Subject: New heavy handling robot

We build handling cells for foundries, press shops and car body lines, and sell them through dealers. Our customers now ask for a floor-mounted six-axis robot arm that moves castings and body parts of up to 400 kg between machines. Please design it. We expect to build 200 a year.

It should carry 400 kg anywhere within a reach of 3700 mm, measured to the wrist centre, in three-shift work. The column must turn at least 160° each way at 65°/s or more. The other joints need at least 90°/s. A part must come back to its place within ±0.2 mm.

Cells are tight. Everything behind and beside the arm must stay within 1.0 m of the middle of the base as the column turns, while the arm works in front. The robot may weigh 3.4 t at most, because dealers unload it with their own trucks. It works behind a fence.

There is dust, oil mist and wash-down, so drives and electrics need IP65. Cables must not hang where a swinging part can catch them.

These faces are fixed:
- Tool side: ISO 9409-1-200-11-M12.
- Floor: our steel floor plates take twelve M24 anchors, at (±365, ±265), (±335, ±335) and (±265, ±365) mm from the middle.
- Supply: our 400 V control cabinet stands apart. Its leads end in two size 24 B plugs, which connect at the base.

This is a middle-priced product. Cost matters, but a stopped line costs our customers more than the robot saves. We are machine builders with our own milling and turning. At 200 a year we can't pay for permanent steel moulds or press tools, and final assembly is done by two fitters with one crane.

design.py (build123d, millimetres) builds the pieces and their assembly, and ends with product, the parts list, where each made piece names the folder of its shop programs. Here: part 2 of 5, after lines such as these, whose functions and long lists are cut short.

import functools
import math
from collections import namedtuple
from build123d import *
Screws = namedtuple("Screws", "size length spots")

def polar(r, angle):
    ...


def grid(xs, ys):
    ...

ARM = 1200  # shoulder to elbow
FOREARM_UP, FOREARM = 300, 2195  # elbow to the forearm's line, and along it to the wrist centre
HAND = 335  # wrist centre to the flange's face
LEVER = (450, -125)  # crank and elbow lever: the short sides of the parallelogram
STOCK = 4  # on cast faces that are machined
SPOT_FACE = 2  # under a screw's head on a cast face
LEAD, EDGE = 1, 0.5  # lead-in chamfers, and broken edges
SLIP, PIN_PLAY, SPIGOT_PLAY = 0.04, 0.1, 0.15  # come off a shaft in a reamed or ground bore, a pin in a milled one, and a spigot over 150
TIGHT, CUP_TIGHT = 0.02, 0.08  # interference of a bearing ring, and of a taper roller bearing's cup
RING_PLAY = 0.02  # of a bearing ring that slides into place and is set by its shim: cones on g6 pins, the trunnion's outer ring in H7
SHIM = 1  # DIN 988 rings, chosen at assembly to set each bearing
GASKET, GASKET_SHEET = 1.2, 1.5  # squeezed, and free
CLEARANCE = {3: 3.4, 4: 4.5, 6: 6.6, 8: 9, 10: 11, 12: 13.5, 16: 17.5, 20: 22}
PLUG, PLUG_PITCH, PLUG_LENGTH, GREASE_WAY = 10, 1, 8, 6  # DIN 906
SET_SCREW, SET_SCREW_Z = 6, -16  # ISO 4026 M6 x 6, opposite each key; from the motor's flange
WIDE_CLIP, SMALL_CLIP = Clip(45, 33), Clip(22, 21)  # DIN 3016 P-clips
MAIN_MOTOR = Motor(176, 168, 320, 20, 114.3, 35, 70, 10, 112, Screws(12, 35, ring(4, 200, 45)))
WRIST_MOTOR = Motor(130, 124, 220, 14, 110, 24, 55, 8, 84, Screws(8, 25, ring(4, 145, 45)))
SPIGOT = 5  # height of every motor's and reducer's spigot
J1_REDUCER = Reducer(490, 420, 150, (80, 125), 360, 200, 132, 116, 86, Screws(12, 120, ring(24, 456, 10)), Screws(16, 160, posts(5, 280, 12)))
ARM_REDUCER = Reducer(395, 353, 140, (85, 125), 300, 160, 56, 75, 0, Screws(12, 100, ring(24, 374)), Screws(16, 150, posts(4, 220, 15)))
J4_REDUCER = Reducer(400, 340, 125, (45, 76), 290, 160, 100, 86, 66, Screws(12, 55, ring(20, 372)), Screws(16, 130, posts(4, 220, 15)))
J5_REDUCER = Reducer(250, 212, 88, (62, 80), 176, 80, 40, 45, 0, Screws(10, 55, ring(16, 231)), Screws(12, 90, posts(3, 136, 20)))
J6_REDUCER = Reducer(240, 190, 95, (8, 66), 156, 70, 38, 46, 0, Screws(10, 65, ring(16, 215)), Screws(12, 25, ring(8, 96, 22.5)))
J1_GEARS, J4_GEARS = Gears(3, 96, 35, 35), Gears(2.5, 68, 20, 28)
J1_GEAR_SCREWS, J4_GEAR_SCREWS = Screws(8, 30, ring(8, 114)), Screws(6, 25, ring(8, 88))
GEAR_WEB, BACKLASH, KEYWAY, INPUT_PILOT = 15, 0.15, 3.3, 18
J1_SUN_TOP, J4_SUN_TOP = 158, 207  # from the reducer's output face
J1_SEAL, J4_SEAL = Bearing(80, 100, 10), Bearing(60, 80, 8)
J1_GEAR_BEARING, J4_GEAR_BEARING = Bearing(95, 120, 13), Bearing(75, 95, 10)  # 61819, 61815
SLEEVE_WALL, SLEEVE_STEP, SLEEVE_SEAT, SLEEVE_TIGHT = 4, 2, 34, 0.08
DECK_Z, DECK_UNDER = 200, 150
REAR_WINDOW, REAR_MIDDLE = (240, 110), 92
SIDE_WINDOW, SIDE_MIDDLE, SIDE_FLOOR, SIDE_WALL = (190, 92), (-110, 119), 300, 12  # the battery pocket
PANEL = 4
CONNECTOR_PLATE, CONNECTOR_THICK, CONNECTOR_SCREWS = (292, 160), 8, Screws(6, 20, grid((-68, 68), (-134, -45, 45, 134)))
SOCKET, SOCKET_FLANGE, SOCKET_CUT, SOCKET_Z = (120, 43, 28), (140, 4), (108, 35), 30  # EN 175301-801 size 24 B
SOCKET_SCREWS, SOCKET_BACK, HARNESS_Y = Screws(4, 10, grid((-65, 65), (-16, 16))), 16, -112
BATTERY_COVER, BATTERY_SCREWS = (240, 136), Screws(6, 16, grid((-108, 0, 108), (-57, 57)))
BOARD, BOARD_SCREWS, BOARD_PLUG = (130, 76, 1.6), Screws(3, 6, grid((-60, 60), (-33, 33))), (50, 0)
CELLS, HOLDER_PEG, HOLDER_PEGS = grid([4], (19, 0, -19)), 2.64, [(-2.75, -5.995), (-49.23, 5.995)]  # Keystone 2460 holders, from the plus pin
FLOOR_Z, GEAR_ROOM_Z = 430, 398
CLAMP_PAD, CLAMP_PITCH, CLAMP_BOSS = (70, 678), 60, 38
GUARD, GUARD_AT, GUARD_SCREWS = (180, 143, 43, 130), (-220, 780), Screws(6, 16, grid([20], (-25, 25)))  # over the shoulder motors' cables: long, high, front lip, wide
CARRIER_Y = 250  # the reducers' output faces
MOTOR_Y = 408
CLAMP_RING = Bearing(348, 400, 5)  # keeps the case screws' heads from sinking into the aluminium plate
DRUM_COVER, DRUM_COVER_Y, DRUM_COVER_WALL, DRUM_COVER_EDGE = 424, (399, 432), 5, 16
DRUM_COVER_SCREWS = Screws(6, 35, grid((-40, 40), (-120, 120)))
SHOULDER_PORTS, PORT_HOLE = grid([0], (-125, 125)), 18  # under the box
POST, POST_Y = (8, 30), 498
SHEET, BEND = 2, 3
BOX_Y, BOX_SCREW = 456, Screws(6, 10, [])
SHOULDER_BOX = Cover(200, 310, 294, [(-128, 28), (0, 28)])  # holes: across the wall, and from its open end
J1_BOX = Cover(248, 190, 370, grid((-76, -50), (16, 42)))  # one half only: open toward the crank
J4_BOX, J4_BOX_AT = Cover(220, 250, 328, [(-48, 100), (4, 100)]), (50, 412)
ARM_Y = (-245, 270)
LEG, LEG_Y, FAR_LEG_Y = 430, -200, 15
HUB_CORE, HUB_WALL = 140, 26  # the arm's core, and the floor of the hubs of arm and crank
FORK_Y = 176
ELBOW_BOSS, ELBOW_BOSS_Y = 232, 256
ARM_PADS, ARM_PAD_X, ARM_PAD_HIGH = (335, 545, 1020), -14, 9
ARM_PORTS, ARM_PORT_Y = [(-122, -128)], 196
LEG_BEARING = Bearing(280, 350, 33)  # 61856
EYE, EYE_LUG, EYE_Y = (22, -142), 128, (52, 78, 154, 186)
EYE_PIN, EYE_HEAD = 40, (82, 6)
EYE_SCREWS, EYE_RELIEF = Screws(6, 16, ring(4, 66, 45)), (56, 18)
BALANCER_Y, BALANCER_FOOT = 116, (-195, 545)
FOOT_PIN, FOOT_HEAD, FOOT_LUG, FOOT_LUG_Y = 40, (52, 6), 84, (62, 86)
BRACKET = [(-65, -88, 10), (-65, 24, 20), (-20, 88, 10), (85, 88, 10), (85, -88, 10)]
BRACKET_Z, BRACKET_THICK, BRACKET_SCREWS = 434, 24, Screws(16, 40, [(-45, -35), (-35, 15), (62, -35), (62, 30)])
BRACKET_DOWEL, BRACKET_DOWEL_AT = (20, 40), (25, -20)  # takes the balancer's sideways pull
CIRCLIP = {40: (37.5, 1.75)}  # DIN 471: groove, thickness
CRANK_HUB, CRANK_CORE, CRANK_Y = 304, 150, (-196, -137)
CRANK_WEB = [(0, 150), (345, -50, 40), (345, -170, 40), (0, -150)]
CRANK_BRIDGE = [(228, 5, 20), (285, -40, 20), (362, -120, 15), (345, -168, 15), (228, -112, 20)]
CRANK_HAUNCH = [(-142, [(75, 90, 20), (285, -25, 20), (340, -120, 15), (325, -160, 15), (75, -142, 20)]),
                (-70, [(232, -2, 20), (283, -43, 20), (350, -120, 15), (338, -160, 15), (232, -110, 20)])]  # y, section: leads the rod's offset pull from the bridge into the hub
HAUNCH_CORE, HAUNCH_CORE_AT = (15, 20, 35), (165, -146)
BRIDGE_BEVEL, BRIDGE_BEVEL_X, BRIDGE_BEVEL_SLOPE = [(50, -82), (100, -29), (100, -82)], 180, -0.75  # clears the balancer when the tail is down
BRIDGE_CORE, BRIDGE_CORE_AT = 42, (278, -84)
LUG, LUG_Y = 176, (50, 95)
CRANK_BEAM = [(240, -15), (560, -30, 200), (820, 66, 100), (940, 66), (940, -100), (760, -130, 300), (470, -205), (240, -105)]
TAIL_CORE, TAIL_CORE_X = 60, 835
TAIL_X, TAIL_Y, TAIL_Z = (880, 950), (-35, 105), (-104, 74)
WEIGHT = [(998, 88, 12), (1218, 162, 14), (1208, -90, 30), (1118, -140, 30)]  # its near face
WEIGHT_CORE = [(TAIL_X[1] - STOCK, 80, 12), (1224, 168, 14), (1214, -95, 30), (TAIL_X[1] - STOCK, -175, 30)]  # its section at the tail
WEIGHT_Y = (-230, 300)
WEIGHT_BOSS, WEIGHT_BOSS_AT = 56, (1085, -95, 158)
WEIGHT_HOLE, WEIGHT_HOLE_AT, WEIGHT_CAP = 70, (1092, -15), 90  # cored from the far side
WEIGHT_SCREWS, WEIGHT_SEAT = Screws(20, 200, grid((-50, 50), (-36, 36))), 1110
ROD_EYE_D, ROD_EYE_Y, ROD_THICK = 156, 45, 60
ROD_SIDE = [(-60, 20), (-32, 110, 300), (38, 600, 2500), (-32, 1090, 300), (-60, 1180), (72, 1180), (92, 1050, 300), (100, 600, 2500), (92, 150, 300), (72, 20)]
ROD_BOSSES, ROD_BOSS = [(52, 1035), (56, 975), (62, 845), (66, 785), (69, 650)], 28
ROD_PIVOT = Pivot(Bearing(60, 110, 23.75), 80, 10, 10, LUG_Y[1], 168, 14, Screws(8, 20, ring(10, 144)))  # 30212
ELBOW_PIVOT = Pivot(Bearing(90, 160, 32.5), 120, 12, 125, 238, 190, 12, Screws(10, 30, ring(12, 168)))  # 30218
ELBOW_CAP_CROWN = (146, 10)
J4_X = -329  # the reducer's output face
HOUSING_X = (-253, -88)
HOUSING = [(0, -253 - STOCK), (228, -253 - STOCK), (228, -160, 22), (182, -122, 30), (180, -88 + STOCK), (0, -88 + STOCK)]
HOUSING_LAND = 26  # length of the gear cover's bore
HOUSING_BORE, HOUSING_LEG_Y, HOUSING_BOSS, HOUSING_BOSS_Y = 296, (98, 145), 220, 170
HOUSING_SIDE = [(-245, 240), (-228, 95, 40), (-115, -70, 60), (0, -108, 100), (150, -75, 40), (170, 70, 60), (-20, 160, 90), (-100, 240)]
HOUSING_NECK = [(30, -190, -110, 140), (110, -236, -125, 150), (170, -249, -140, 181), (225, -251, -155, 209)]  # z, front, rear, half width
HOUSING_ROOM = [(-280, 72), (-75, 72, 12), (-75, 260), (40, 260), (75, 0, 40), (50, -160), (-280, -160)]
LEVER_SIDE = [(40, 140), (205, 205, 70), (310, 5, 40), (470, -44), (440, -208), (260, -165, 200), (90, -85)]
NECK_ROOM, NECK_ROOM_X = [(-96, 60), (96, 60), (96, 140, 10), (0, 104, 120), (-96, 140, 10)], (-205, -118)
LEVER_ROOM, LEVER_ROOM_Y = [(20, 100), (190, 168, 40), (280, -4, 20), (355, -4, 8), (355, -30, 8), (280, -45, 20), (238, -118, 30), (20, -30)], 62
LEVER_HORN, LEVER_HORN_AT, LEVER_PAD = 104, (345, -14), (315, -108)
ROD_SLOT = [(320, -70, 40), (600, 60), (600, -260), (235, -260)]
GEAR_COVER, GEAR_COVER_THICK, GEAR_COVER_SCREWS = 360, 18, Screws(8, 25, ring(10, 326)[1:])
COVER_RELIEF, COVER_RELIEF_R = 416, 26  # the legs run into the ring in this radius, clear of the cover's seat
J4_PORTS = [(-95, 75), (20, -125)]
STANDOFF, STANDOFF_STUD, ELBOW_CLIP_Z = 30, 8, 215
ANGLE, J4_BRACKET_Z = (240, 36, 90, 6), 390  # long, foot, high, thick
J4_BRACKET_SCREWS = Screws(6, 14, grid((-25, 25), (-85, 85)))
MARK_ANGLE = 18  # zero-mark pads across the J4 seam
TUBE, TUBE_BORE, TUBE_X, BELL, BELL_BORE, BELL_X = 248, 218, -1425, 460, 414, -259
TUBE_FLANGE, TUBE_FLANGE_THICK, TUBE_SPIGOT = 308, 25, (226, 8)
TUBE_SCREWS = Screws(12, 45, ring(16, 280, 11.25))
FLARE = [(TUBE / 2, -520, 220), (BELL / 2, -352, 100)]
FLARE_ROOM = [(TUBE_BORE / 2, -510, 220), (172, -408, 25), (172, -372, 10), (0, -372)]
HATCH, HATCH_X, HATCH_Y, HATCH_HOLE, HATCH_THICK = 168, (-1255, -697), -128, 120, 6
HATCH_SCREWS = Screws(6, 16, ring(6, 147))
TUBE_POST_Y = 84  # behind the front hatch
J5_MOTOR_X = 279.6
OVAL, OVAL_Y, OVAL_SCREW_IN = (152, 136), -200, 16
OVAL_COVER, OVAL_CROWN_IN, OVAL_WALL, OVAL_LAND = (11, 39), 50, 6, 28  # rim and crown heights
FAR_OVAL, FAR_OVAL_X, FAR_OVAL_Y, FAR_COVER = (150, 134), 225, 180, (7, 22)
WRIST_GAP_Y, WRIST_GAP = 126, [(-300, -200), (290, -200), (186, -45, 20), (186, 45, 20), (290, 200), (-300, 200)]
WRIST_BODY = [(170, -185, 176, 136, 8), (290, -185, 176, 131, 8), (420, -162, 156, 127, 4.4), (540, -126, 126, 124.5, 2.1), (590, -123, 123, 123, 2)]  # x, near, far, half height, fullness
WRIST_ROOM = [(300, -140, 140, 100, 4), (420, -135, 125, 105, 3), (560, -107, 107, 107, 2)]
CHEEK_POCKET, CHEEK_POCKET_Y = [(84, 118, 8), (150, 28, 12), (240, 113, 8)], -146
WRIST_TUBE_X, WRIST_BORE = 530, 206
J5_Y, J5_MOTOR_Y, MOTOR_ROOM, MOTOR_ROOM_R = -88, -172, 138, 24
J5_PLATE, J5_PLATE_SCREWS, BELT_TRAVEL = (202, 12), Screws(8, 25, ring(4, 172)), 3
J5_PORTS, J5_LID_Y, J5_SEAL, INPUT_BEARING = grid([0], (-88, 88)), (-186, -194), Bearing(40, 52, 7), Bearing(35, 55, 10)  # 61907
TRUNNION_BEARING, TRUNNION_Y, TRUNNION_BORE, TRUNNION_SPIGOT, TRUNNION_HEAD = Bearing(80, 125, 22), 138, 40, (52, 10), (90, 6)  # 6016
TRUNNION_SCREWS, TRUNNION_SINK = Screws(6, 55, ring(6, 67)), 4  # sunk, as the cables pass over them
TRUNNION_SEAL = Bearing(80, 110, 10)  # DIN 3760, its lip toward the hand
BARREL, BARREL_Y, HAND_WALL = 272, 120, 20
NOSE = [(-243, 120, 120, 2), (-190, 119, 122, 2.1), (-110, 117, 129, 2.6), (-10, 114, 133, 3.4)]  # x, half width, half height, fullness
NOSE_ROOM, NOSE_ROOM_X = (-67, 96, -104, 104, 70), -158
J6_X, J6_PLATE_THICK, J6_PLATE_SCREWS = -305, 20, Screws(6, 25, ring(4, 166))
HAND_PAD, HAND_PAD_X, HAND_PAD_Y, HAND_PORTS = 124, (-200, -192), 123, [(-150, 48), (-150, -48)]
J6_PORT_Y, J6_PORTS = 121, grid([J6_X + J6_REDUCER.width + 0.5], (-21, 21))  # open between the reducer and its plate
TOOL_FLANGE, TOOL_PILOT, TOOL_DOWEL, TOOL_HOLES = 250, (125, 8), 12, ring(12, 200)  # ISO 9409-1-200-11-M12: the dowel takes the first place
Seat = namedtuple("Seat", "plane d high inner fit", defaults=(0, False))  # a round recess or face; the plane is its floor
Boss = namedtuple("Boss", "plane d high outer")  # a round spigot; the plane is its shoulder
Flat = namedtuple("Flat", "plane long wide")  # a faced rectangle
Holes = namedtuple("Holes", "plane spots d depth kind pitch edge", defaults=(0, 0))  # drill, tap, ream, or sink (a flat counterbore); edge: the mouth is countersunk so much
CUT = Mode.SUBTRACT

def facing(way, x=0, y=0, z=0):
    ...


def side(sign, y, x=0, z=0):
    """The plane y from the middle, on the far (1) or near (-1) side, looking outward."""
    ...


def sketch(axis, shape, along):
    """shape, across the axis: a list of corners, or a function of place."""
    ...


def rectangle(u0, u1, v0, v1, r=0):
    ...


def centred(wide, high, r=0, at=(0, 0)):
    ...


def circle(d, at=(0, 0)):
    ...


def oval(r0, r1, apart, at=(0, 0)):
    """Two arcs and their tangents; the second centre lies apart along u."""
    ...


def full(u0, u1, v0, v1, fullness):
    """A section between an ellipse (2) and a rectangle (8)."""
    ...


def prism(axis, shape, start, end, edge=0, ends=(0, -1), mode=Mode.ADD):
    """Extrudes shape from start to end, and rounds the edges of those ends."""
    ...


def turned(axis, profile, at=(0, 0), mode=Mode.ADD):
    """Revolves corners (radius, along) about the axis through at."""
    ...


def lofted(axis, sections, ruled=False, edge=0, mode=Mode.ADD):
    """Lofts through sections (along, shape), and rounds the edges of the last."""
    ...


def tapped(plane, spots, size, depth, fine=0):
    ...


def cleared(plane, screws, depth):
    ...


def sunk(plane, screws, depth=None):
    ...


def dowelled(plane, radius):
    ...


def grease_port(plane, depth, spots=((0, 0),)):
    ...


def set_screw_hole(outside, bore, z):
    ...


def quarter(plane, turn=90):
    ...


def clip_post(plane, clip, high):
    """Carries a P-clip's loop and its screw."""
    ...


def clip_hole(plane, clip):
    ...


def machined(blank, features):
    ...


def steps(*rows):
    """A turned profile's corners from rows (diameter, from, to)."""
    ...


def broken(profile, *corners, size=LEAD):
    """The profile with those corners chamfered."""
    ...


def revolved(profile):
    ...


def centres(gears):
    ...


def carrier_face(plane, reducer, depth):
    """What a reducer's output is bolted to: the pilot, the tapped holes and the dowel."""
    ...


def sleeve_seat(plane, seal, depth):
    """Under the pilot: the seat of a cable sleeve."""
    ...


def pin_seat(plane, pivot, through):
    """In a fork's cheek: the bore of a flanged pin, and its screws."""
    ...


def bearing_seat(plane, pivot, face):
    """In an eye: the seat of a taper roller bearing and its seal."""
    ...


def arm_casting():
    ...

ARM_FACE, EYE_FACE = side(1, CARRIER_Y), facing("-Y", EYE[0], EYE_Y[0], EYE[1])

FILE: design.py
ARM_CUTS = [
    Seat(ARM_FACE, 424, STOCK, HUB_CORE), *carrier_face(ARM_FACE, ARM_REDUCER, 31),
    Seat(side(-1, CARRIER_Y), LEG + 4, STOCK, LEG_BEARING.od - 2 * STOCK), Seat(side(-1, CARRIER_Y - LEG_BEARING.width - 1), LEG_BEARING.od - TIGHT, LEG_BEARING.width + 1, LEG_BEARING.od - 20, True),  # the crank's shoulder places the bearing
    Holes(EYE_FACE, [(0, 0)], EYE_PIN, EYE_Y[3] - EYE_Y[0] + 2, "ream"), tapped(EYE_FACE, EYE_SCREWS.spots, 6, 13),
    *[cut for s in (1, -1) for face in [side(s, ELBOW_PIVOT.face, z=ARM)] for cut in (
        Seat(face, ELBOW_PIVOT.cap + 4, ELBOW_BOSS_Y - ELBOW_PIVOT.face, ELBOW_PIVOT.shoulder - 2 * STOCK), *pin_seat(face, ELBOW_PIVOT, ELBOW_PIVOT.face - FORK_Y + 1))],
    *grease_port(facing("-Y", y=ARM_PORT_Y), CARRIER_Y - ARM_PORT_Y + 1, ARM_PORTS),
    tapped(facing("-Y", ARM_PAD_X, ARM_Y[0] - ARM_PAD_HIGH), grid((-CLAMP_PITCH / 2, CLAMP_PITCH / 2), ARM_PADS), 8, 14),
]


def make_lower_arm():
    return machined(arm_casting(), ARM_CUTS)


@functools.cache
def crank_casting():
    with BuildPart() as crank:
        turned("Y", [(0, -CARRIER_Y - STOCK), (LEG_BEARING.bore / 2 + STOCK, -CARRIER_Y - STOCK), (LEG_BEARING.bore / 2 + STOCK, -221), (CRANK_HUB / 2, -221), (CRANK_HUB / 2, CRANK_Y[1], 10), (0, CRANK_Y[1])])
        prism("Y", CRANK_WEB, CRANK_Y[0], CRANK_Y[1] - 4)
        prism("Y", CRANK_BRIDGE, CRANK_Y[0] + 4, LUG_Y[1] - 8, edge=8)
        lofted("Y", CRANK_HAUNCH, ruled=True)
        prism("Y", [(250, -25), (LEVER[0], LEVER[1] + 80), (LEVER[0], LEVER[1] - 80), (250, -110)], -LUG_Y[0] - 2, -LUG_Y[1] + 4)
        prism("Y", CRANK_BEAM, LUG_Y[0] + 2, LUG_Y[1] - 2, edge=8)
        extrude(sketch("X", BRIDGE_BEVEL, BRIDGE_BEVEL_X), amount=240, dir=Vector(1, 0, BRIDGE_BEVEL_SLOPE).normalized(), mode=CUT)
        for s in (1, -1):
            prism("Y", circle(LUG, LEVER), s * LUG_Y[0], s * (LUG_Y[1] + STOCK))
        lofted("X", [(TAIL_X[0] - 110, rectangle(LUG_Y[0] + 6, LUG_Y[1] - 6, -118, 30, 12)), (TAIL_X[0], rectangle(*TAIL_Y, TAIL_Z[0] - 12, TAIL_Z[1], 16)), (TAIL_X[1] + STOCK, rectangle(*TAIL_Y, *TAIL_Z, 16))], ruled=True)
        prism("Y", circle(CRANK_CORE), -CARRIER_Y - 10, CRANK_Y[1] - HUB_WALL, edge=20, ends=[-1], mode=CUT)
        prism("Y", circle(BRIDGE_CORE, BRIDGE_CORE_AT), CRANK_Y[0] - 1, LUG_Y[1], mode=CUT)
        prism("Z", oval(*HAUNCH_CORE, HAUNCH_CORE_AT), -CRANK_HUB, CRANK_HUB, mode=CUT)
        prism("X", circle(TAIL_CORE, (sum(TAIL_Y) / 2, sum(TAIL_Z) / 2)), TAIL_X[1] + 10, TAIL_CORE_X, edge=20, ends=[-1], mode=CUT)
    return crank.part


TAIL_FACE = facing("+X", TAIL_X[1], sum(TAIL_Y) / 2, sum(TAIL_Z) / 2)
CRANK_FACE = side(-1, CARRIER_Y)
CRANK_CUTS = [
    Seat(CRANK_FACE, CRANK_HUB, STOCK, CRANK_CORE), *carrier_face(CRANK_FACE, ARM_REDUCER, 31), Boss(side(-1, CARRIER_Y - LEG_BEARING.width), LEG_BEARING.bore + TIGHT, LEG_BEARING.width, CRANK_HUB + 2),
    *[cut for s in (1, -1) for face in [side(s, LUG_Y[1], *LEVER)] for cut in (Seat(face, LUG + 2, STOCK, ROD_PIVOT.shoulder - 2 * STOCK), *pin_seat(face, ROD_PIVOT, LUG_Y[1] - LUG_Y[0] + 1))],
    Flat(TAIL_FACE, 200, 160), tapped(TAIL_FACE, WEIGHT_SCREWS.spots, 20, 44),
]


def make_crank():
    return machined(crank_casting(), CRANK_CUTS)


@functools.cache
def weight_casting():
    middle = sum(TAIL_Y) / 2
    with BuildPart() as weight:
        lofted("Y", [(WEIGHT_Y[0], [(x + 8 * math.copysign(1, 1150 - x), z - 8 * math.copysign(1, z), r) for x, z, r in WEIGHT]), (WEIGHT_Y[0] + 10, WEIGHT), (middle - 90, WEIGHT_CORE), (middle + 90, WEIGHT_CORE),
                     (WEIGHT_Y[1] - 10, WEIGHT), (WEIGHT_Y[1], [(x + 8 * math.copysign(1, 1150 - x), z - 8 * math.copysign(1, z), r) for x, z, r in WEIGHT])], ruled=True)
        for y in (WEIGHT_BOSS_AT[1], 2 * middle - WEIGHT_BOSS_AT[1]):
            prism("Z", circle(WEIGHT_BOSS, (WEIGHT_BOSS_AT[0], y)), 80, WEIGHT_BOSS_AT[2], edge=5, ends=[-1])
        prism("Y", circle(WEIGHT_HOLE, WEIGHT_HOLE_AT), WEIGHT_Y[1] + 1, WEIGHT_Y[0] + WEIGHT_CAP, edge=20, ends=[-1], mode=CUT)
    return weight.part


WEIGHT_BACK = TAIL_FACE.offset(1226 - TAIL_X[1])
WEIGHT_CUTS = [
    Flat(facing("-X", *TAIL_FACE.origin).shift_origin((TAIL_X[1], TAIL_FACE.origin.Y, -45)), 280, 240),
    sunk(WEIGHT_BACK, WEIGHT_SCREWS, WEIGHT_BACK.origin.X - WEIGHT_SEAT), cleared(WEIGHT_BACK, WEIGHT_SCREWS, WEIGHT_BACK.origin.X - TAIL_X[1] + 1),
    tapped(facing("+Z", WEIGHT_BOSS_AT[0], 0, WEIGHT_BOSS_AT[2]), grid([0], (WEIGHT_BOSS_AT[1], sum(TAIL_Y) - WEIGHT_BOSS_AT[1])), 16, 30),  # for lifting eyes
]


def make_counterweight():
    return machined(weight_casting(), WEIGHT_CUTS)


@functools.cache
def rod_casting():
    with BuildPart() as rod:
        prism("Y", ROD_SIDE, -ROD_THICK / 2, ROD_THICK / 2, edge=9)
        for z in (0, ARM):
            prism("Y", circle(ROD_EYE_D, (0, z)), -ROD_EYE_Y - STOCK, ROD_EYE_Y + STOCK)
            prism("Y", circle(ROD_PIVOT.bearing.od - 20, (0, z)), -60, 60, mode=CUT)
        for at in ROD_BOSSES:
            prism("Y", circle(ROD_BOSS, at), 0, -ROD_THICK / 2 - 6, edge=2, ends=[-1])
    return rod.part


ROD_CUTS = [
    *[cut for s in (1, -1) for z in (0, ARM) for cut in (Seat(side(s, ROD_EYE_Y, z=z), ROD_EYE_D + 4, STOCK, ROD_PIVOT.bearing.od - 2 * STOCK), *bearing_seat(side(s, ROD_PIVOT.floor, z=z), ROD_PIVOT, ROD_EYE_Y))],
    tapped(side(-1, ROD_THICK / 2 + 6), ROD_BOSSES, 8, 14),
]


def make_rod():
    return machined(rod_casting(), ROD_CUTS)


# ---------------------------------------------------------------- elbow and forearm

def mark_pad(x0, x1, radius, wide, angle, z=0):
    """A zero-mark pad on the rim; angle is counted up from the near side."""
    with BuildPart() as pad:
        prism("Y", rectangle(x0, x1, -wide / 2, wide / 2, 8), 20 - radius, -radius - 7)
    add(Pos(0, 0, z) * Rot(-angle, 0, 0) * pad.part)


@functools.cache
def housing_casting():
    with BuildPart() as housing:
        prism("Y", HOUSING_SIDE, -HOUSING_LEG_Y[1], HOUSING_LEG_Y[1], edge=16)
        lofted("Z", [(z, rectangle(front, rear, -half, half, 18)) for z, front, rear, half in HOUSING_NECK])
        prism("Y", LEVER_SIDE, -LUG_Y[1] + 4, LUG_Y[1] - 4, edge=10)
        prism("Y", circle(LEVER_HORN, LEVER_HORN_AT), -LUG_Y[1] + 1, LUG_Y[1] - 1, edge=8)
        prism("Y", circle(LUG, LEVER), -LUG_Y[1] - STOCK, LUG_Y[1] + STOCK)
        prism("Y", circle(HOUSING_BOSS - 12), -HOUSING_BOSS_Y - STOCK, HOUSING_BOSS_Y + STOCK)
        prism("Y", oval(16, 16, 44, (LEVER_PAD[0] - 22, LEVER_PAD[1])), 0, -LUG_Y[1] - 5, edge=3, ends=[-1])
        prism("Y", ROD_SLOT, -LUG_Y[0], LUG_Y[0], mode=CUT)
        prism("Y", LEVER_ROOM, -LEVER_ROOM_Y, LEVER_ROOM_Y, edge=6, mode=CUT)
        prism("X", NECK_ROOM, *NECK_ROOM_X, mode=CUT)
        prism("Y", HOUSING_ROOM, -HOUSING_LEG_Y[0], HOUSING_LEG_Y[0], mode=CUT)
        prism("X", circle(COVER_RELIEF, (0, FOREARM_UP)), HOUSING_X[1] - 1, 20, edge=COVER_RELIEF_R, mode=CUT)
        turned("X", HOUSING, (0, FOREARM_UP))
        mark_pad(HOUSING_X[0] + 2, HOUSING_X[0] + 56, 228, 60, MARK_ANGLE, FOREARM_UP)
        turned("X", [(0, -270), (J4_REDUCER.pilot / 2 - STOCK, -270), (J4_REDUCER.pilot / 2 - STOCK, -128), (HOUSING_BORE / 2 + 8, HOUSING_X[1] - HOUSING_LAND), (HOUSING_BORE / 2 - STOCK, HOUSING_X[1] - HOUSING_LAND), (HOUSING_BORE / 2 - STOCK, -70), (0, -70)], (0, FOREARM_UP), mode=CUT)
        for s in (1, -1):
            prism("Y", circle(ELBOW_PIVOT.bearing.od - 20), s * (ELBOW_PIVOT.floor - 8), s * 200, mode=CUT)
    return housing.part


J4_CASE_FACE = facing("-X", HOUSING_X[0], 0, FOREARM_UP)
GEAR_COVER_FACE = facing("+X", HOUSING_X[1], 0, FOREARM_UP)
GEAR_COVER_SEAT = Seat(GEAR_COVER_FACE, GEAR_COVER + 6, STOCK, HOUSING_BORE - 2 * STOCK)  # behind the lever, so it is faced through the bore
HOUSING_CUTS = [
    Seat(J4_CASE_FACE, 464, STOCK, J4_REDUCER.pilot - 2 * STOCK), Seat(J4_CASE_FACE.offset(-52), J4_REDUCER.pilot, 52, J4_REDUCER.pilot - 2 * STOCK, True), tapped(J4_CASE_FACE, J4_REDUCER.case_screws.spots, 12, 28),
    GEAR_COVER_SEAT, Seat(facing("-X", HOUSING_X[1] + STOCK + 1, 0, FOREARM_UP), HOUSING_BORE, HOUSING_LAND + STOCK + 1, HOUSING_BORE - 2 * STOCK, True), tapped(GEAR_COVER_FACE, GEAR_COVER_SCREWS.spots, 8, 18),
    *[cut for s in (1, -1) for face in [side(s, LUG_Y[1], *LEVER)] for cut in (
        Seat(side(s, HOUSING_BOSS_Y), HOUSING_BOSS - 8, STOCK, ELBOW_PIVOT.bearing.od - 2 * STOCK), *bearing_seat(side(s, ELBOW_PIVOT.floor), ELBOW_PIVOT, HOUSING_BOSS_Y),
        Seat(face, LUG + 2, STOCK, ROD_PIVOT.shoulder - 2 * STOCK), *pin_seat(face, ROD_PIVOT, LUG_Y[1] - LUG_Y[0] + 1))],
    tapped(side(-1, LUG_Y[1] + 5, *LEVER_PAD), [(-22, 0), (22, 0)], 8, 14),
]


def make_elbow_housing():
    return machined(housing_casting(), HOUSING_CUTS)


TUBE_POST_FACE = quarter(facing("-Y", HATCH_X[0], TUBE_POST_Y))


@functools.cache
def tube_casting():
    front, flange = TUBE_X - STOCK, TUBE_X + TUBE_FLANGE_THICK
    with BuildPart() as tube:
        turned("X", [(0, front), (TUBE_FLANGE / 2, front), (TUBE_FLANGE / 2, flange, 5), (TUBE / 2, flange, 16), *FLARE, (BELL / 2, BELL_X, 3), (0, BELL_X)])
        for x in HATCH_X:
            prism("Y", circle(HATCH, (x, 0)), -50, HATCH_Y - STOCK)
        mark_pad(BELL_X - 110, BELL_X - 2, BELL / 2 - 2, 70, MARK_ANGLE)
        mark_pad(BELL_X - 50, BELL_X - 2, BELL / 2 + 10, 36, 62)
        turned("X", [(0, front - 1), (TUBE_BORE / 2, front - 1), *FLARE_ROOM], mode=CUT)
        turned("X", [(0, J4_X + STOCK), (170, J4_X + STOCK), (176, J4_X - 4), (BELL_BORE / 2, J4_X - 4, 12), (BELL_BORE / 2, BELL_X + 1), (0, BELL_X + 1)], mode=CUT)
        for x in HATCH_X:
            prism("Y", circle(HATCH_HOLE, (x, 0)), -60, HATCH_Y - 10, mode=CUT)
        clip_post(TUBE_POST_FACE, SMALL_CLIP, TUBE_BORE / 2 - TUBE_POST_Y + 2)
    return tube.part


TUBE_DECK = facing("+X", J4_X)
TUBE_FACE = facing("-X", TUBE_X)
HATCH_FACES = [facing("-Y", x, HATCH_Y) for x in HATCH_X]
TUBE_CUTS = [
    Seat(TUBE_DECK, 352, STOCK, J4_REDUCER.spigot - 2 * STOCK), *carrier_face(TUBE_DECK, J4_REDUCER, 29), *sleeve_seat(TUBE_DECK, J4_SEAL, 44),
    Seat(TUBE_FACE, TUBE_FLANGE + 4, STOCK, TUBE_BORE), Seat(TUBE_FACE.offset(-TUBE_SPIGOT[1] - 1), TUBE_SPIGOT[0], TUBE_SPIGOT[1] + 1, TUBE_BORE, True),
    tapped(TUBE_FACE, TUBE_SCREWS.spots, 12, TUBE_FLANGE_THICK + 3), dowelled(TUBE_FACE, math.hypot(*TUBE_SCREWS.spots[0])),
    *[cut for face in HATCH_FACES for cut in (Seat(face, HATCH + 4, STOCK, HATCH_HOLE), tapped(face, HATCH_SCREWS.spots, 6, 12))], clip_hole(TUBE_POST_FACE, SMALL_CLIP),
]


def make_forearm_tube():
    return machined(tube_casting(), TUBE_CUTS)


# ---------------------------------------------------------------- wrist

def oval_screws(radii, apart, between):
    """Round the rim: five on the front arc, three on the rear one, and a row along each side."""
    r0, r1 = (r - OVAL_SCREW_IN for r in radii)
    rows = [(apart * k / between, s * (r0 + (r1 - r0) * k / between)) for k in range(1, between + 1) for s in (1, -1)]
    return [polar(r0, a) for a in range(90, 271, 45)] + rows + [(apart + polar(r1, a)[0], polar(r1, a)[1]) for a in (-45, 0, 45)]


OVAL_SCREWS = Screws(8, 25, oval_screws(OVAL, J5_MOTOR_X, 3))
FAR_SCREWS = Screws(6, 20, oval_screws(FAR_OVAL, FAR_OVAL_X, 2))
WRIST_END = FOREARM + TUBE_X


@functools.cache
def fork_casting():
    flange = WRIST_END - TUBE_FLANGE_THICK
    with BuildPart() as fork:
        lofted("X", [(x, full(near, far, -half, half, n)) for x, near, far, half, n in WRIST_BODY])
        turned("X", [(0, WRIST_TUBE_X), (TUBE / 2 - 4, WRIST_TUBE_X), (TUBE / 2, WRIST_TUBE_X + 6), (TUBE / 2, flange, 4), (TUBE_FLANGE / 2, flange, 3), (TUBE_FLANGE / 2, WRIST_END + STOCK),
                     (TUBE_SPIGOT[0] / 2 + STOCK, WRIST_END + STOCK), (TUBE_SPIGOT[0] / 2 + STOCK, WRIST_END + TUBE_SPIGOT[1] + STOCK), (0, WRIST_END + TUBE_SPIGOT[1] + STOCK)])
        prism("Y", oval(*OVAL, J5_MOTOR_X), -WRIST_GAP_Y + 1, OVAL_Y - STOCK, edge=8, ends=[0])
        prism("Y", oval(*FAR_OVAL, FAR_OVAL_X), WRIST_GAP_Y - 1, FAR_OVAL_Y + STOCK, edge=8, ends=[0])
        prism("Y", WRIST_GAP, -WRIST_GAP_Y, WRIST_GAP_Y, mode=CUT)
        lofted("X", [(x, full(near, far, -half, half, n)) for x, near, far, half, n in WRIST_ROOM], mode=CUT)
        prism("X", circle(WRIST_BORE), 500, WRIST_END + 20, mode=CUT)
        prism("Y", centred(MOTOR_ROOM, MOTOR_ROOM, MOTOR_ROOM_R, (J5_MOTOR_X, 0)), OVAL_Y - 10, 150, mode=CUT)
        prism("Y", rectangle(60, 220, -65, 65), OVAL_Y - 10, OVAL_Y + 12, mode=CUT)  # the belt's way
        for s in (1, -1):
            prism("Y", [(x, s * z, r) for x, z, r in CHEEK_POCKET], OVAL_Y - 10, CHEEK_POCKET_Y, mode=CUT)
        prism("Y", oval(36, 36, 280), FAR_OVAL_Y + 10, 158, mode=CUT)  # the cables' way
        prism("Y", circle(70, (280, 0)), 170, 130, mode=CUT)
        prism("Y", circle(TRUNNION_SEAL.od - 2 * STOCK), 120, 190, mode=CUT)
    return fork.part


OVAL_FACE, FAR_FACE = facing("-Y", y=OVAL_Y), facing("+Y", y=FAR_OVAL_Y)
J5_CASE_FACE = facing("-Y", y=J5_Y - J5_REDUCER.flange[0])
J5_MOTOR_FACE = facing("-Y", J5_MOTOR_X, J5_MOTOR_Y)
FORK_END = facing("+X", WRIST_END)
FORK_CUTS = [
    Flat(OVAL_FACE.shift_origin((131, OVAL_Y, 0)), 580, 320), Flat(FAR_FACE.shift_origin((105, FAR_OVAL_Y, 0)), 520, 310),
    Seat(J5_CASE_FACE, J5_REDUCER.od + 4, J5_CASE_FACE.origin.Y - OVAL_Y, J5_REDUCER.pilot - 2 * STOCK),
    Seat(facing("-Y", y=1 - WRIST_GAP_Y), J5_REDUCER.pilot, 1 - WRIST_GAP_Y - J5_CASE_FACE.origin.Y, J5_REDUCER.pilot - 2 * STOCK, True), tapped(J5_CASE_FACE, J5_REDUCER.case_screws.spots, 10, 25),
    Seat(J5_MOTOR_FACE, J5_PLATE[0] + 2 * BELT_TRAVEL + 2, J5_MOTOR_Y - OVAL_Y, MOTOR_ROOM - 4), tapped(J5_MOTOR_FACE, J5_PLATE_SCREWS.spots, 8, 16), tapped(OVAL_FACE, OVAL_SCREWS.spots, 8, 18),
    Seat(facing("+Y", y=TRUNNION_Y), TRUNNION_BEARING.od + RING_PLAY, FAR_OVAL_Y - TRUNNION_Y, TRUNNION_SEAL.od - 2 * STOCK, True), tapped(FAR_FACE, FAR_SCREWS.spots, 6, 14),
    Seat(facing("+Y", y=WRIST_GAP_Y - 1), TRUNNION_SEAL.od, TRUNNION_Y - WRIST_GAP_Y + 1, TRUNNION_SEAL.od - 2 * STOCK, True),
    Seat(FORK_END.offset(TUBE_SPIGOT[1]), TUBE_SPIGOT[0] + 12, STOCK, WRIST_BORE), Boss(FORK_END, TUBE_SPIGOT[0] - SPIGOT_PLAY, TUBE_SPIGOT[1], TUBE_FLANGE + 2),
    cleared(FORK_END, TUBE_SCREWS, TUBE_FLANGE_THICK + 1), dowelled(FORK_END, math.hypot(*TUBE_SCREWS.spots[0])),
]


def make_wrist_fork():
    return machined(fork_casting(), FORK_CUTS)


@functools.cache
def hand_casting():
    with BuildPart() as hand:
        lofted("X", [(x, full(-wide, wide, -high, high, n)) for x, wide, high, n in NOSE])
        turned("Y", [(0, -BARREL_Y), (BARREL / 2, -BARREL_Y, 10), (BARREL / 2, BARREL_Y, 18), (54, BARREL_Y - 4), (50, BARREL_Y + STOCK), (0, BARREL_Y + STOCK)])
        with BuildPart(mode=Mode.PRIVATE) as pad:
            prism("Y", circle(HAND_PAD, (HAND_PAD_X[1], 0)), -80, -HAND_PAD_Y, edge=3, ends=[-1])
            prism("Y", rectangle(HAND_PAD_X[0], 0, -100, 100), -60, -130, mode=Mode.INTERSECT)
        add(pad.part)
        for at in HAND_PORTS:
            prism("Y", circle(28, at), -80, -HAND_PAD_Y - 1)
        for at in J6_PORTS:
            prism("Y", circle(22, at), 80, J6_PORT_Y)
        prism("X", centred(MOTOR_ROOM - 2, MOTOR_ROOM - 2, MOTOR_ROOM_R), -260, -60, mode=CUT)
        prism("X", rectangle(*NOSE_ROOM), NOSE_ROOM_X, -20, edge=10, ends=[0], mode=CUT)
        prism("Y", circle(BARREL - 2 * HAND_WALL - 10), J5_Y + HAND_WALL, BARREL_Y - 22, edge=12, ends=[-1], mode=CUT)
        prism("Y", circle(TRUNNION_BORE), 80, 130, mode=CUT)
    return hand.part


HAND_FACE, NOSE_FACE, TRUNNION_FACE = facing("-Y", y=J5_Y), facing("-X", J6_X + J6_REDUCER.flange[1]), facing("+Y", y=BARREL_Y)
J6_MOTOR_FACE = facing("-X", J6_X + J6_REDUCER.width + J6_PLATE_THICK + 1)
HAND_PORT_FACE, J6_PORT_FACE = side(-1, HAND_PAD_Y + 1), side(1, J6_PORT_Y)
HAND_CUTS = [
    Seat(HAND_FACE, J5_REDUCER.pilot + 6, BARREL_Y + J5_Y, 0), *carrier_face(HAND_FACE, J5_REDUCER, HAND_WALL + 2),
    Seat(NOSE_FACE, 250, STOCK, J6_REDUCER.pilot - 2 * STOCK), Seat(J6_MOTOR_FACE, J6_REDUCER.pilot, J6_MOTOR_FACE.origin.X - NOSE_FACE.origin.X, MOTOR_ROOM - 4, True),
    tapped(NOSE_FACE, J6_REDUCER.case_screws.spots, 10, 22), tapped(J6_MOTOR_FACE, J6_PLATE_SCREWS.spots, 6, 15),
    Seat(TRUNNION_FACE, 112, STOCK, TRUNNION_BORE), Seat(TRUNNION_FACE.offset(-TRUNNION_SPIGOT[1] - 1), TRUNNION_SPIGOT[0], TRUNNION_SPIGOT[1] + 1, TRUNNION_BORE, True), tapped(TRUNNION_FACE, TRUNNION_SCREWS.spots, 6, 17),
    *grease_port(HAND_PORT_FACE, 60, HAND_PORTS), *grease_port(J6_PORT_FACE, 32, J6_PORTS),
]


def make_hand_housing():
    return machined(hand_casting(), HAND_CUTS)


# ---------------------------------------------------------------- plates and covers

MOTOR_PLATE = MOTOR_Y - CARRIER_Y - ARM_REDUCER.flange[1]
MOTOR_PLATE_RECESS = ARM_REDUCER.width - ARM_REDUCER.flange[1] + 1
MOTOR_PLATE_TOP = facing("+Z", z=MOTOR_PLATE)

MOTOR_PLATE_CUTS = [
    Seat(facing("-Z"), ARM_REDUCER.od + 6, STOCK, ARM_REDUCER.pilot - 2 * STOCK), Seat(facing("-Z", z=MOTOR_PLATE_RECESS), ARM_REDUCER.pilot, MOTOR_PLATE_RECESS, MAIN_MOTOR.spigot - 2 * STOCK, True),
    Seat(MOTOR_PLATE_TOP, ARM_REDUCER.od + 6, STOCK, MAIN_MOTOR.spigot - 2 * STOCK), Seat(facing("+Z", z=MOTOR_PLATE_RECESS - 1), MAIN_MOTOR.spigot, MOTOR_PLATE - MOTOR_PLATE_RECESS + 1, MAIN_MOTOR.spigot - 2 * STOCK, True),
    cleared(MOTOR_PLATE_TOP, ARM_REDUCER.case_screws, MOTOR_PLATE + 1), tapped(MOTOR_PLATE_TOP, MAIN_MOTOR.screws.spots, 12, MOTOR_PLATE - MOTOR_PLATE_RECESS + 1),
    tapped(MOTOR_PLATE_TOP, DRUM_COVER_SCREWS.spots, 6, MOTOR_PLATE - MOTOR_PLATE_RECESS + 1), tapped(MOTOR_PLATE_TOP, SHOULDER_PORTS, PLUG, MOTOR_PLATE - MOTOR_PLATE_RECESS + 1, PLUG_PITCH),
]


def motor_plate_casting():
    return revolved([(0, -STOCK), (ARM_REDUCER.od / 2 - 0.2, -STOCK), (ARM_REDUCER.od / 2, 0), (ARM_REDUCER.od / 2 - 1, MOTOR_PLATE + STOCK), (0, MOTOR_PLATE + STOCK)])


def make_shoulder_motor_plate():
    return machined(motor_plate_casting(), MOTOR_PLATE_CUTS)


DRUM_COVER_HIGH, DRUM_COVER_FOOT = DRUM_COVER_Y[1] - DRUM_COVER_Y[0], MOTOR_Y - DRUM_COVER_Y[0]
DRUM_COVER_TOP, POST_X = facing("+Z", z=DRUM_COVER_HIGH), SHOULDER_BOX.wide / 2 - SHEET
DRUM_COVER_CUTS = [
    *[Seat(facing("-Z", u, v, DRUM_COVER_FOOT), 26, STOCK) for u, v in DRUM_COVER_SCREWS.spots], sunk(DRUM_COVER_TOP, DRUM_COVER_SCREWS, SPOT_FACE), cleared(DRUM_COVER_TOP, DRUM_COVER_SCREWS, DRUM_COVER_HIGH),
    Holes(DRUM_COVER_TOP, SHOULDER_PORTS, PORT_HOLE, DRUM_COVER_WALL + 1, "drill"),
    *[tapped(facing("+X" if s > 0 else "-X", s * POST_X, s * u, BOX_Y - DRUM_COVER_Y[0] + v), [(0, 0)], 6, POST[0] + 1) for s in (1, -1) for u, v in SHOULDER_BOX.holes],
]


def drum_cover_casting():
    r, wall, high = DRUM_COVER / 2, DRUM_COVER_WALL, DRUM_COVER_HIGH
    with BuildPart() as cover:
        turned("Z", [(r - wall, 0), (r, 0), (r - 1, high, DRUM_COVER_EDGE), (0, high), (0, high - wall), (r - wall - 1, high - wall, DRUM_COVER_EDGE - wall)])
        for at in DRUM_COVER_SCREWS.spots:
            prism("Z", circle(20, at), DRUM_COVER_FOOT - STOCK, high - 1)
        for s in (1, -1):
            for u, _ in SHOULDER_BOX.holes:
                prism("Z", centred(*POST, 2, (s * (POST_X - POST[0] / 2), s * u)), high - 1, POST_Y - DRUM_COVER_Y[0])
        prism("Z", centred(MAIN_MOTOR.square + 3, MAIN_MOTOR.square + 3, 20), 0, high + 1, mode=CUT)
    return cover.part


def make_drum_cover():
    return machined(drum_cover_casting(), DRUM_COVER_CUTS)


GEAR_COVER_TOP, GEAR_COVER_SPIGOT = facing("+Z", z=GEAR_COVER_THICK), 6
J4_MOTOR_FACE = facing("+Z", centres(J4_GEARS), 0, GEAR_COVER_THICK)
J4_BRACKET_FACE = facing("+Z", J4_BRACKET_Z - FOREARM_UP, 0, GEAR_COVER_THICK)
STANDOFF_FACE = quarter(facing("+Z", ELBOW_CLIP_Z - FOREARM_UP, 0, GEAR_COVER_THICK))
GEAR_COVER_CUTS = [
    Seat(facing("-Z", z=-GEAR_COVER_SPIGOT), HOUSING_BORE + 14, STOCK, HOUSING_BORE - 26), Boss(facing("-Z"), HOUSING_BORE - SPIGOT_PLAY, GEAR_COVER_SPIGOT, GEAR_COVER + 2),
    Seat(facing("-Z"), HOUSING_BORE - 16, GEAR_COVER_SPIGOT, J4_SEAL.od - 2 * STOCK), Seat(facing("-Z", z=J4_GEAR_BEARING.width - 1), J4_GEAR_BEARING.od - TIGHT, J4_GEAR_BEARING.width - 1, J4_SEAL.od - 2 * STOCK, True),
    Seat(facing("-Z", z=J4_GEAR_BEARING.width), J4_GEAR_BEARING.od - 7, 1, J4_SEAL.od - 2 * STOCK),  # clears the inner ring
    Seat(GEAR_COVER_TOP, GEAR_COVER + 6, STOCK, J4_SEAL.od - 2 * STOCK), Seat(facing("+Z", z=J4_GEAR_BEARING.width - 2), J4_SEAL.od, GEAR_COVER_THICK - J4_GEAR_BEARING.width + 2, J4_SEAL.od - 2 * STOCK, True),
    Seat(J4_MOTOR_FACE.offset(-SPIGOT - 1), WRIST_MOTOR.spigot, SPIGOT + 1, 52, True), Seat(J4_MOTOR_FACE.offset(-GEAR_COVER_THICK - 0.5), 58, GEAR_COVER_THICK - SPIGOT, 50),
    sunk(GEAR_COVER_TOP, GEAR_COVER_SCREWS), cleared(GEAR_COVER_TOP, GEAR_COVER_SCREWS, GEAR_COVER_THICK + 1), tapped(J4_MOTOR_FACE, WRIST_MOTOR.screws.spots, 8, GEAR_COVER_THICK + 1),
    tapped(J4_BRACKET_FACE, J4_BRACKET_SCREWS.spots, 6, 12), *grease_port(GEAR_COVER_TOP, GEAR_COVER_THICK + 1, J4_PORTS), clip_hole(STANDOFF_FACE, WIDE_CLIP),
]


def gear_cover_casting():
    low = -GEAR_COVER_SPIGOT - STOCK
    return revolved([(0, low), (HOUSING_BORE / 2 + 3, low), (HOUSING_BORE / 2 + 4, -STOCK), (GEAR_COVER / 2 - 0.2, -STOCK), (GEAR_COVER / 2, 0), (GEAR_COVER / 2 - 1, GEAR_COVER_THICK + STOCK), (0, GEAR_COVER_THICK + STOCK)])


def make_gear_cover():
    return machined(gear_cover_casting(), GEAR_COVER_CUTS)


def oval_cover_casting(radii, apart, heights):
    rim, crown = heights

    def inset(by):
        return oval(radii[0] - by, radii[1] - by, apart)
    with BuildPart() as cover:
        lofted("Z", [(-STOCK, inset(0)), (rim, inset(0.6)), (rim + 0.3 * (crown - rim), inset(0.18 * OVAL_CROWN_IN)), (crown - 2, inset(OVAL_CROWN_IN - 8)), (crown, inset(OVAL_CROWN_IN))], ruled=True)
        lofted("Z", [(-STOCK, inset(OVAL_LAND - 1)), (rim - 2, inset(OVAL_LAND)), (crown - OVAL_WALL, inset(OVAL_CROWN_IN + 2))], ruled=True, mode=CUT)
    return cover.part


def oval_cover_cuts(radii, apart, heights, screws):
    top = facing("+Z", z=heights[1])
    return [Flat(facing("-Z", (apart + radii[1] - radii[0]) / 2), apart + sum(radii) + 6, 2 * radii[0] + 6), sunk(top, screws, heights[1] - heights[0]), cleared(top, screws, heights[1] + 1)]


def make_oval_cover():
    return machined(oval_cover_casting(OVAL, J5_MOTOR_X, OVAL_COVER), oval_cover_cuts(OVAL, J5_MOTOR_X, OVAL_COVER, OVAL_SCREWS))


def make_far_cover():
    return machined(oval_cover_casting(FAR_OVAL, FAR_OVAL_X, FAR_COVER), oval_cover_cuts(FAR_OVAL, FAR_OVAL_X, FAR_COVER, FAR_SCREWS))


BRACKET_TOP = facing("+Z", z=BRACKET_THICK)
BRACKET_CUTS = [
    Flat(facing("-Z", 10), 156, 182), sunk(BRACKET_TOP, BRACKET_SCREWS, SPOT_FACE), cleared(BRACKET_TOP, BRACKET_SCREWS, BRACKET_THICK + 1), Holes(BRACKET_TOP, [BRACKET_DOWEL_AT], BRACKET_DOWEL[0], BRACKET_THICK + 1, "ream"),
    Holes(facing("-Y", 0, -FOOT_LUG_Y[1], BALANCER_FOOT[1] - BRACKET_Z), [(0, 0)], FOOT_PIN, 2 * FOOT_LUG_Y[1] + 1, "ream"),
]


def bracket_casting():
    pivot = BALANCER_FOOT[1] - BRACKET_Z
    with BuildPart() as bracket:
        prism("Z", BRACKET, -STOCK, BRACKET_THICK)
        for s in (1, -1):
            prism("Y", [(-16, 5), (78, 5), (FOOT_LUG / 2 - 2, pivot + 10), (-FOOT_LUG / 2 + 2, pivot - 8)], s * (FOOT_LUG_Y[0] + 1), s * (FOOT_LUG_Y[1] - 3))
            prism("Y", circle(FOOT_LUG, (0, pivot)), s * FOOT_LUG_Y[0], s * FOOT_LUG_Y[1])
    return bracket.part


def make_balancer_bracket():
    return machined(bracket_casting(), BRACKET_CUTS)


# ---------------------------------------------------------------- sheet

Blank = namedtuple("Blank", "shape thick windows holes")  # cut flat; holes are drilled or tapped after


def bolt_holes(screws):
    return [circle(CLEARANCE[screws.size], at) for at in screws.spots]


def cut_flat(blank):
    with BuildPart() as sheet:
        prism("Z", blank.shape, 0, blank.thick)
        for window in blank.windows:
            prism("Z", window, 0, blank.thick, mode=CUT)
    return machined(sheet.part, blank.holes)


def gasket(shape, window, screws):
    return Blank(shape, GASKET_SHEET, [window, *bolt_holes(screws)], [])


def oval_gasket(radii, apart, screws):
    return gasket(oval(*radii, apart), oval(radii[0] - OVAL_LAND + 3, radii[1] - OVAL_LAND + 3, apart), screws)


def box_lid(box):
    return Blank(centred(box.wide - 2 * SHEET, box.high - 2 * SHEET, BEND), SHEET, [], [])


J4_BRACKET_Y = J4_BOX.wide / 2 - SHEET
ANGLE_SCREWS = J4_BRACKET_SCREWS._replace(spots=[(z, J4_BRACKET_Y - y) for z, y in J4_BRACKET_SCREWS.spots[1::2]])  # in its foot
CONNECTOR_TOP = facing("+Z", z=CONNECTOR_THICK)
CONNECTOR_HOLES = [
    cleared(CONNECTOR_TOP, CONNECTOR_SCREWS, CONNECTOR_THICK + 1), tapped(CONNECTOR_TOP, [(v + s * SOCKET_Z, u) for s in (1, -1) for u, v in SOCKET_SCREWS.spots], SOCKET_SCREWS.size, CONNECTOR_THICK + 1),
    tapped(CONNECTOR_TOP, [(u, -HARNESS_Y - v) for u, v in ANGLE_SCREWS.spots], ANGLE_SCREWS.size, CONNECTOR_THICK + 1),
]
BLANKS = {
    "connector plate": Blank(centred(*CONNECTOR_PLATE[::-1], 10), CONNECTOR_THICK, [centred(*SOCKET_CUT[::-1], 3, (s * SOCKET_Z, 0)) for s in (1, -1)], CONNECTOR_HOLES),
    "connector gasket": gasket(centred(*CONNECTOR_PLATE[::-1], 10), centred(*REAR_WINDOW[::-1], 15), CONNECTOR_SCREWS),
    "battery cover": Blank(centred(*BATTERY_COVER, 8), PANEL, bolt_holes(BATTERY_SCREWS), []),
    "battery gasket": gasket(centred(*BATTERY_COVER, 8), centred(*SIDE_WINDOW, 12), BATTERY_SCREWS),
    "clamp ring": Blank(circle(CLAMP_RING.od), CLAMP_RING.width, [circle(CLAMP_RING.bore), *bolt_holes(ARM_REDUCER.case_screws)], []),
    "hatch": Blank(circle(HATCH), HATCH_THICK, bolt_holes(HATCH_SCREWS), []),
    "hatch gasket": gasket(circle(HATCH), circle(HATCH_HOLE), HATCH_SCREWS),
    "oval gasket": oval_gasket(OVAL, J5_MOTOR_X, OVAL_SCREWS),
    "far gasket": oval_gasket(FAR_OVAL, FAR_OVAL_X, FAR_SCREWS),
    "J5 motor plate": Blank(circle(J5_PLATE[0]), J5_PLATE[1], [circle(WRIST_MOTOR.spigot + 0.4), *(oval(4.5, 4.5, 2 * BELT_TRAVEL, (u - BELT_TRAVEL, v)) for u, v in J5_PLATE_SCREWS.spots)],
                            [tapped(facing("+Z", z=J5_PLATE[1]), WRIST_MOTOR.screws.spots, 8, J5_PLATE[1] + 1)]),  # the slots tension the belt
    "shoulder box lid": box_lid(SHOULDER_BOX),
    "J1 box lid": Blank([(0, SHEET - J1_BOX.high / 2), *centred(J1_BOX.wide - 2 * SHEET, J1_BOX.high - 2 * SHEET, BEND)[1:3], (0, J1_BOX.high / 2 - SHEET)], SHEET, [], []),
    "J4 box lid": box_lid(J4_BOX),
    "board": Blank(centred(*BOARD[:2], 3), BOARD[2], [*(circle(3.2, at) for at in BOARD_SCREWS.spots), *(circle(HOLDER_PEG, (x + u, y + v)) for x, y in CELLS for u, v in HOLDER_PEGS)], []),
}


def make_connector_plate():
    return cut_flat(BLANKS["connector plate"])


def make_connector_gasket():
    return cut_flat(BLANKS["connector gasket"])


def make_battery_cover():
    return cut_flat(BLANKS["battery cover"])


def make_battery_gasket():
    return cut_flat(BLANKS["battery gasket"])


def make_battery_board():
    return cut_flat(BLANKS["board"])


def make_clamp_ring():
    return cut_flat(BLANKS["clamp ring"])


def make_hatch():
    return cut_flat(BLANKS["hatch"])


def make_hatch_gasket():
    return cut_flat(BLANKS["hatch gasket"])


def make_oval_gasket():
    return cut_flat(BLANKS["oval gasket"])


def make_far_gasket():
    return cut_flat(BLANKS["far gasket"])


def make_j5_motor_plate():
    return cut_flat(BLANKS["J5 motor plate"])


def make_shoulder_box_lid():
    return cut_flat(BLANKS["shoulder box lid"])


def make_j1_box_lid():
    return cut_flat(BLANKS["J1 box lid"])


def make_j4_box_lid():
    return cut_flat(BLANKS["J4 box lid"])


def box_half(box, hand=1):
    """A channel; two are butt welded into a sleeve, and the lid is welded into its end."""
    x, y = box.wide / 2, box.high / 2
    with BuildPart() as half:
        prism("Z", [(0, -y), (x, -y, BEND + SHEET), (x, y, BEND + SHEET), (0, y), (0, y - SHEET), (x - SHEET, y - SHEET, BEND), (x - SHEET, SHEET - y, BEND), (0, SHEET - y)], 0, box.deep)
        for u, v in box.holes:
            prism("X", circle(CLEARANCE[BOX_SCREW.size], (hand * u, v)), x - SHEET, x, mode=CUT)
    return half.part


def make_shoulder_box_half():
    return box_half(SHOULDER_BOX)


def make_j1_box():
    return box_half(J1_BOX)


def make_j4_box_near_half():
    return box_half(J4_BOX, -1)


def make_j4_box_far_half():
    return box_half(J4_BOX)


ANGLE_TAPS = [(J4_BOX_AT[0] + v - HOUSING_X[1] - GEAR_COVER_THICK, J4_BOX_AT[1] + u - J4_BRACKET_Z) for u, v in J4_BOX.holes]
ANGLE_FOOT = facing("+X", ANGLE[3])
ANGLE_HOLES = [tapped(side(-1, ANGLE[3]), ANGLE_TAPS, BOX_SCREW.size, ANGLE[3] + 1), cleared(ANGLE_FOOT, ANGLE_SCREWS, ANGLE[3] + 1)]


def make_angle_bracket():
    """Two carry the J4 box, and one the harness clip behind the sockets."""
    long, foot, high, t = ANGLE
    with BuildPart() as bracket:
        prism("Z", [(0, -foot), (0, 0, 2 * t), (long, 0), (long, -t), (t, -t, t), (t, -foot)], -high / 2, high / 2)
    return machined(bracket.part, ANGLE_HOLES)


def make_cable_guard():
    """z = 0 on the turret's cheek; the same piece fits both sides."""
    (long, high, lip, wide), t = GUARD, PANEL
    with BuildPart() as guard:
        prism("Y", [(40, 0), (-t, 0, 2 * t), (-t, high - t, t), (t - long, high - t, t), (t - long, high - lip), (-long, high - lip), (-long, high, 2 * t), (0, high, 2 * t), (0, t, t), (40, t)], -wide / 2, wide / 2)
    return machined(guard.part, [cleared(facing("+Z", z=t), GUARD_SCREWS, t + 1)])


# ---------------------------------------------------------------- turned pieces

Turned = namedtuple("Turned", "outside inside holes")  # both profiles run up the axis, as (radius, z)


def lathe_part(part):
    inside = part.inside or [(0, part.outside[0][1]), (0, part.outside[-1][1])]
    return machined(revolved([*part.outside, *inside[::-1]]), part.holes)


def pivot_pin(pivot, crown=None):
    """z = 0 under its flange. The shoulder bears on the inner ring, through a shim, and carries the seal."""
    shoulder, tip = pivot.floor + pivot.bearing.width + SHIM - pivot.face, pivot.floor - pivot.face
    rows = [(pivot.bearing.bore - RING_PLAY, tip, shoulder), (pivot.shoulder - PIN_PLAY, shoulder, 0), (pivot.cap, 0, pivot.thick)]
    top = facing("+Z", z=pivot.thick)
    if crown:
        return Turned(broken(steps(*rows, (crown[0], pivot.thick, pivot.thick + crown[1])) + [(0, pivot.thick + crown[1])], 2, 5, 7)[:-1], [], [cleared(top, pivot.screws, pivot.thick + 1)])
    return Turned(broken(steps(*rows) + [(0, pivot.thick)], 2, 5)[:-1], [], [sunk(top, pivot.screws, pivot.screws.size), cleared(top, pivot.screws, pivot.thick + 1)])


def nosed(part):
    """The same, with a lead-in at its lower end."""
    (r, z), *rest = part.outside
    return part._replace(outside=[(r - LEAD, z), (r, z + LEAD), *rest])


def clevis_pin(d, head, grip):
    groove, wide = CIRCLIP[d]
    return nosed(Turned([*steps((d - SLIP, -grip - wide - 5, -grip - wide - 0.1), (groove, -grip - wide - 0.1, -grip), (d - SLIP, -grip, 0), (head[0], 0, head[1] - LEAD)), (head[0] / 2 - LEAD, head[1])], [], []))


def sleeve(seal, top):
    """z = 0 at the reducer's output face."""
    shoulder = -SPIGOT - 1
    outside = [*steps((seal.bore - SLEEVE_STEP + SLEEVE_TIGHT, shoulder - SLEEVE_SEAT, shoulder), (seal.bore, shoulder, top - LEAD)), (seal.bore / 2 - LEAD, top)]
    return nosed(Turned(outside, steps((seal.bore - 2 * SLEEVE_WALL, shoulder - SLEEVE_SEAT, top)), []))


def tip_circle(gears, teeth):
    return gears.module * (teeth + 2)


def centre_gear(gears, reducer, screws, bearing, hub_top):
    """z = 0 on the end of the reducer's input sleeve, whose rim it is centred on."""
    rim, top, hub = tip_circle(gears, gears.wheel) / 2, gears.width - 3, (bearing.bore + TIGHT) / 2
    outside = [(rim, -3), (rim, top), (hub, top), (hub, hub_top - LEAD), (hub - LEAD, hub_top)]
    face = facing("+Z", z=top)
    return Turned(outside, steps((reducer.input + SLIP, -3, 0), (reducer.bore, 0, hub_top)), [sunk(face, screws, top - GEAR_WEB), cleared(face, screws, top + 4)])


def pinion(gears, motor, low, high):
    """z = 0 at the motor's flange."""
    hub = min(round(gears.module * (gears.pinion - 2.5)) - 2, motor.shaft + 21)
    return Turned(steps((tip_circle(gears, gears.pinion), low, high), (hub, high, -SPIGOT - 1)), steps((motor.shaft, low, -SPIGOT - 1)), [set_screw_hole(hub, motor.shaft, SET_SCREW_Z)])


J5_LID_RIM, J5_LID_HUB = (J5_Y - J5_REDUCER.flange[1] - y for y in J5_LID_Y)
J5_LID_RECESS = J5_REDUCER.width - J5_REDUCER.flange[1] + 1
TRUNNION_TOP = TRUNNION_Y + TRUNNION_BEARING.width + SHIM - BARREL_Y
TRUNNION_END = facing("+Z", z=TRUNNION_TOP + TRUNNION_HEAD[1])
FOOT_GRIP = 2 * FOOT_LUG_Y[1] + 0.2
TOOL_THICK = HAND + J6_X
TOOL_FACE, TOOL_FLOOR = facing("+Z", z=TOOL_THICK), facing("+Z", z=TOOL_THICK - TOOL_PILOT[1])
TURNED = {
    "elbow pin": nosed(pivot_pin(ELBOW_PIVOT, ELBOW_CAP_CROWN)),
    "rod pin": nosed(pivot_pin(ROD_PIVOT)),
    "eye pin": nosed(Turned([*steps((EYE_PIN - SLIP, EYE_Y[0] - EYE_Y[3], 0), (EYE_HEAD[0], 0, EYE_HEAD[1] - LEAD)), (EYE_HEAD[0] / 2 - LEAD, EYE_HEAD[1])], [], [cleared(facing("+Z", z=EYE_HEAD[1]), EYE_SCREWS, EYE_HEAD[1] + 1)])),
    "foot pin": clevis_pin(FOOT_PIN, FOOT_HEAD, FOOT_GRIP),
    "J1 sleeve": sleeve(J1_SEAL, FLOOR_Z - DECK_Z + 6),
    "J4 sleeve": sleeve(J4_SEAL, HOUSING_X[1] + GEAR_COVER_THICK - J4_X + 5),
    "J1 centre gear": centre_gear(J1_GEARS, J1_REDUCER, J1_GEAR_SCREWS, J1_GEAR_BEARING, GEAR_ROOM_Z + J1_GEAR_BEARING.width - DECK_Z - J1_SUN_TOP - 1),
    "J4 centre gear": centre_gear(J4_GEARS, J4_REDUCER, J4_GEAR_SCREWS, J4_GEAR_BEARING, HOUSING_X[1] + J4_GEAR_BEARING.width - 2 - J4_X - J4_SUN_TOP),
    "J1 pinion": pinion(J1_GEARS, MAIN_MOTOR, -77, -38),
    "J4 pinion": pinion(J4_GEARS, WRIST_MOTOR, -57, -26),
    "J5 lid": Turned(steps((J5_REDUCER.od, 0, J5_LID_RIM), (INPUT_BEARING.od + 18, J5_LID_RIM, J5_LID_HUB)),
                     [(J5_REDUCER.pilot / 2 + LEAD, 0), *steps((J5_REDUCER.pilot, LEAD, J5_LID_RECESS), (J5_SEAL.od, J5_LID_RECESS, J5_LID_HUB - INPUT_BEARING.width), (INPUT_BEARING.od - TIGHT, J5_LID_HUB - INPUT_BEARING.width, J5_LID_HUB - LEAD)), (INPUT_BEARING.od / 2 + LEAD, J5_LID_HUB)],
                     [cleared(facing("+Z", z=J5_LID_RIM), J5_REDUCER.case_screws, J5_LID_RIM + 1), tapped(facing("+Z", z=J5_LID_RIM), J5_PORTS, PLUG, J5_LID_RIM - J5_LID_RECESS + 1, PLUG_PITCH)]),
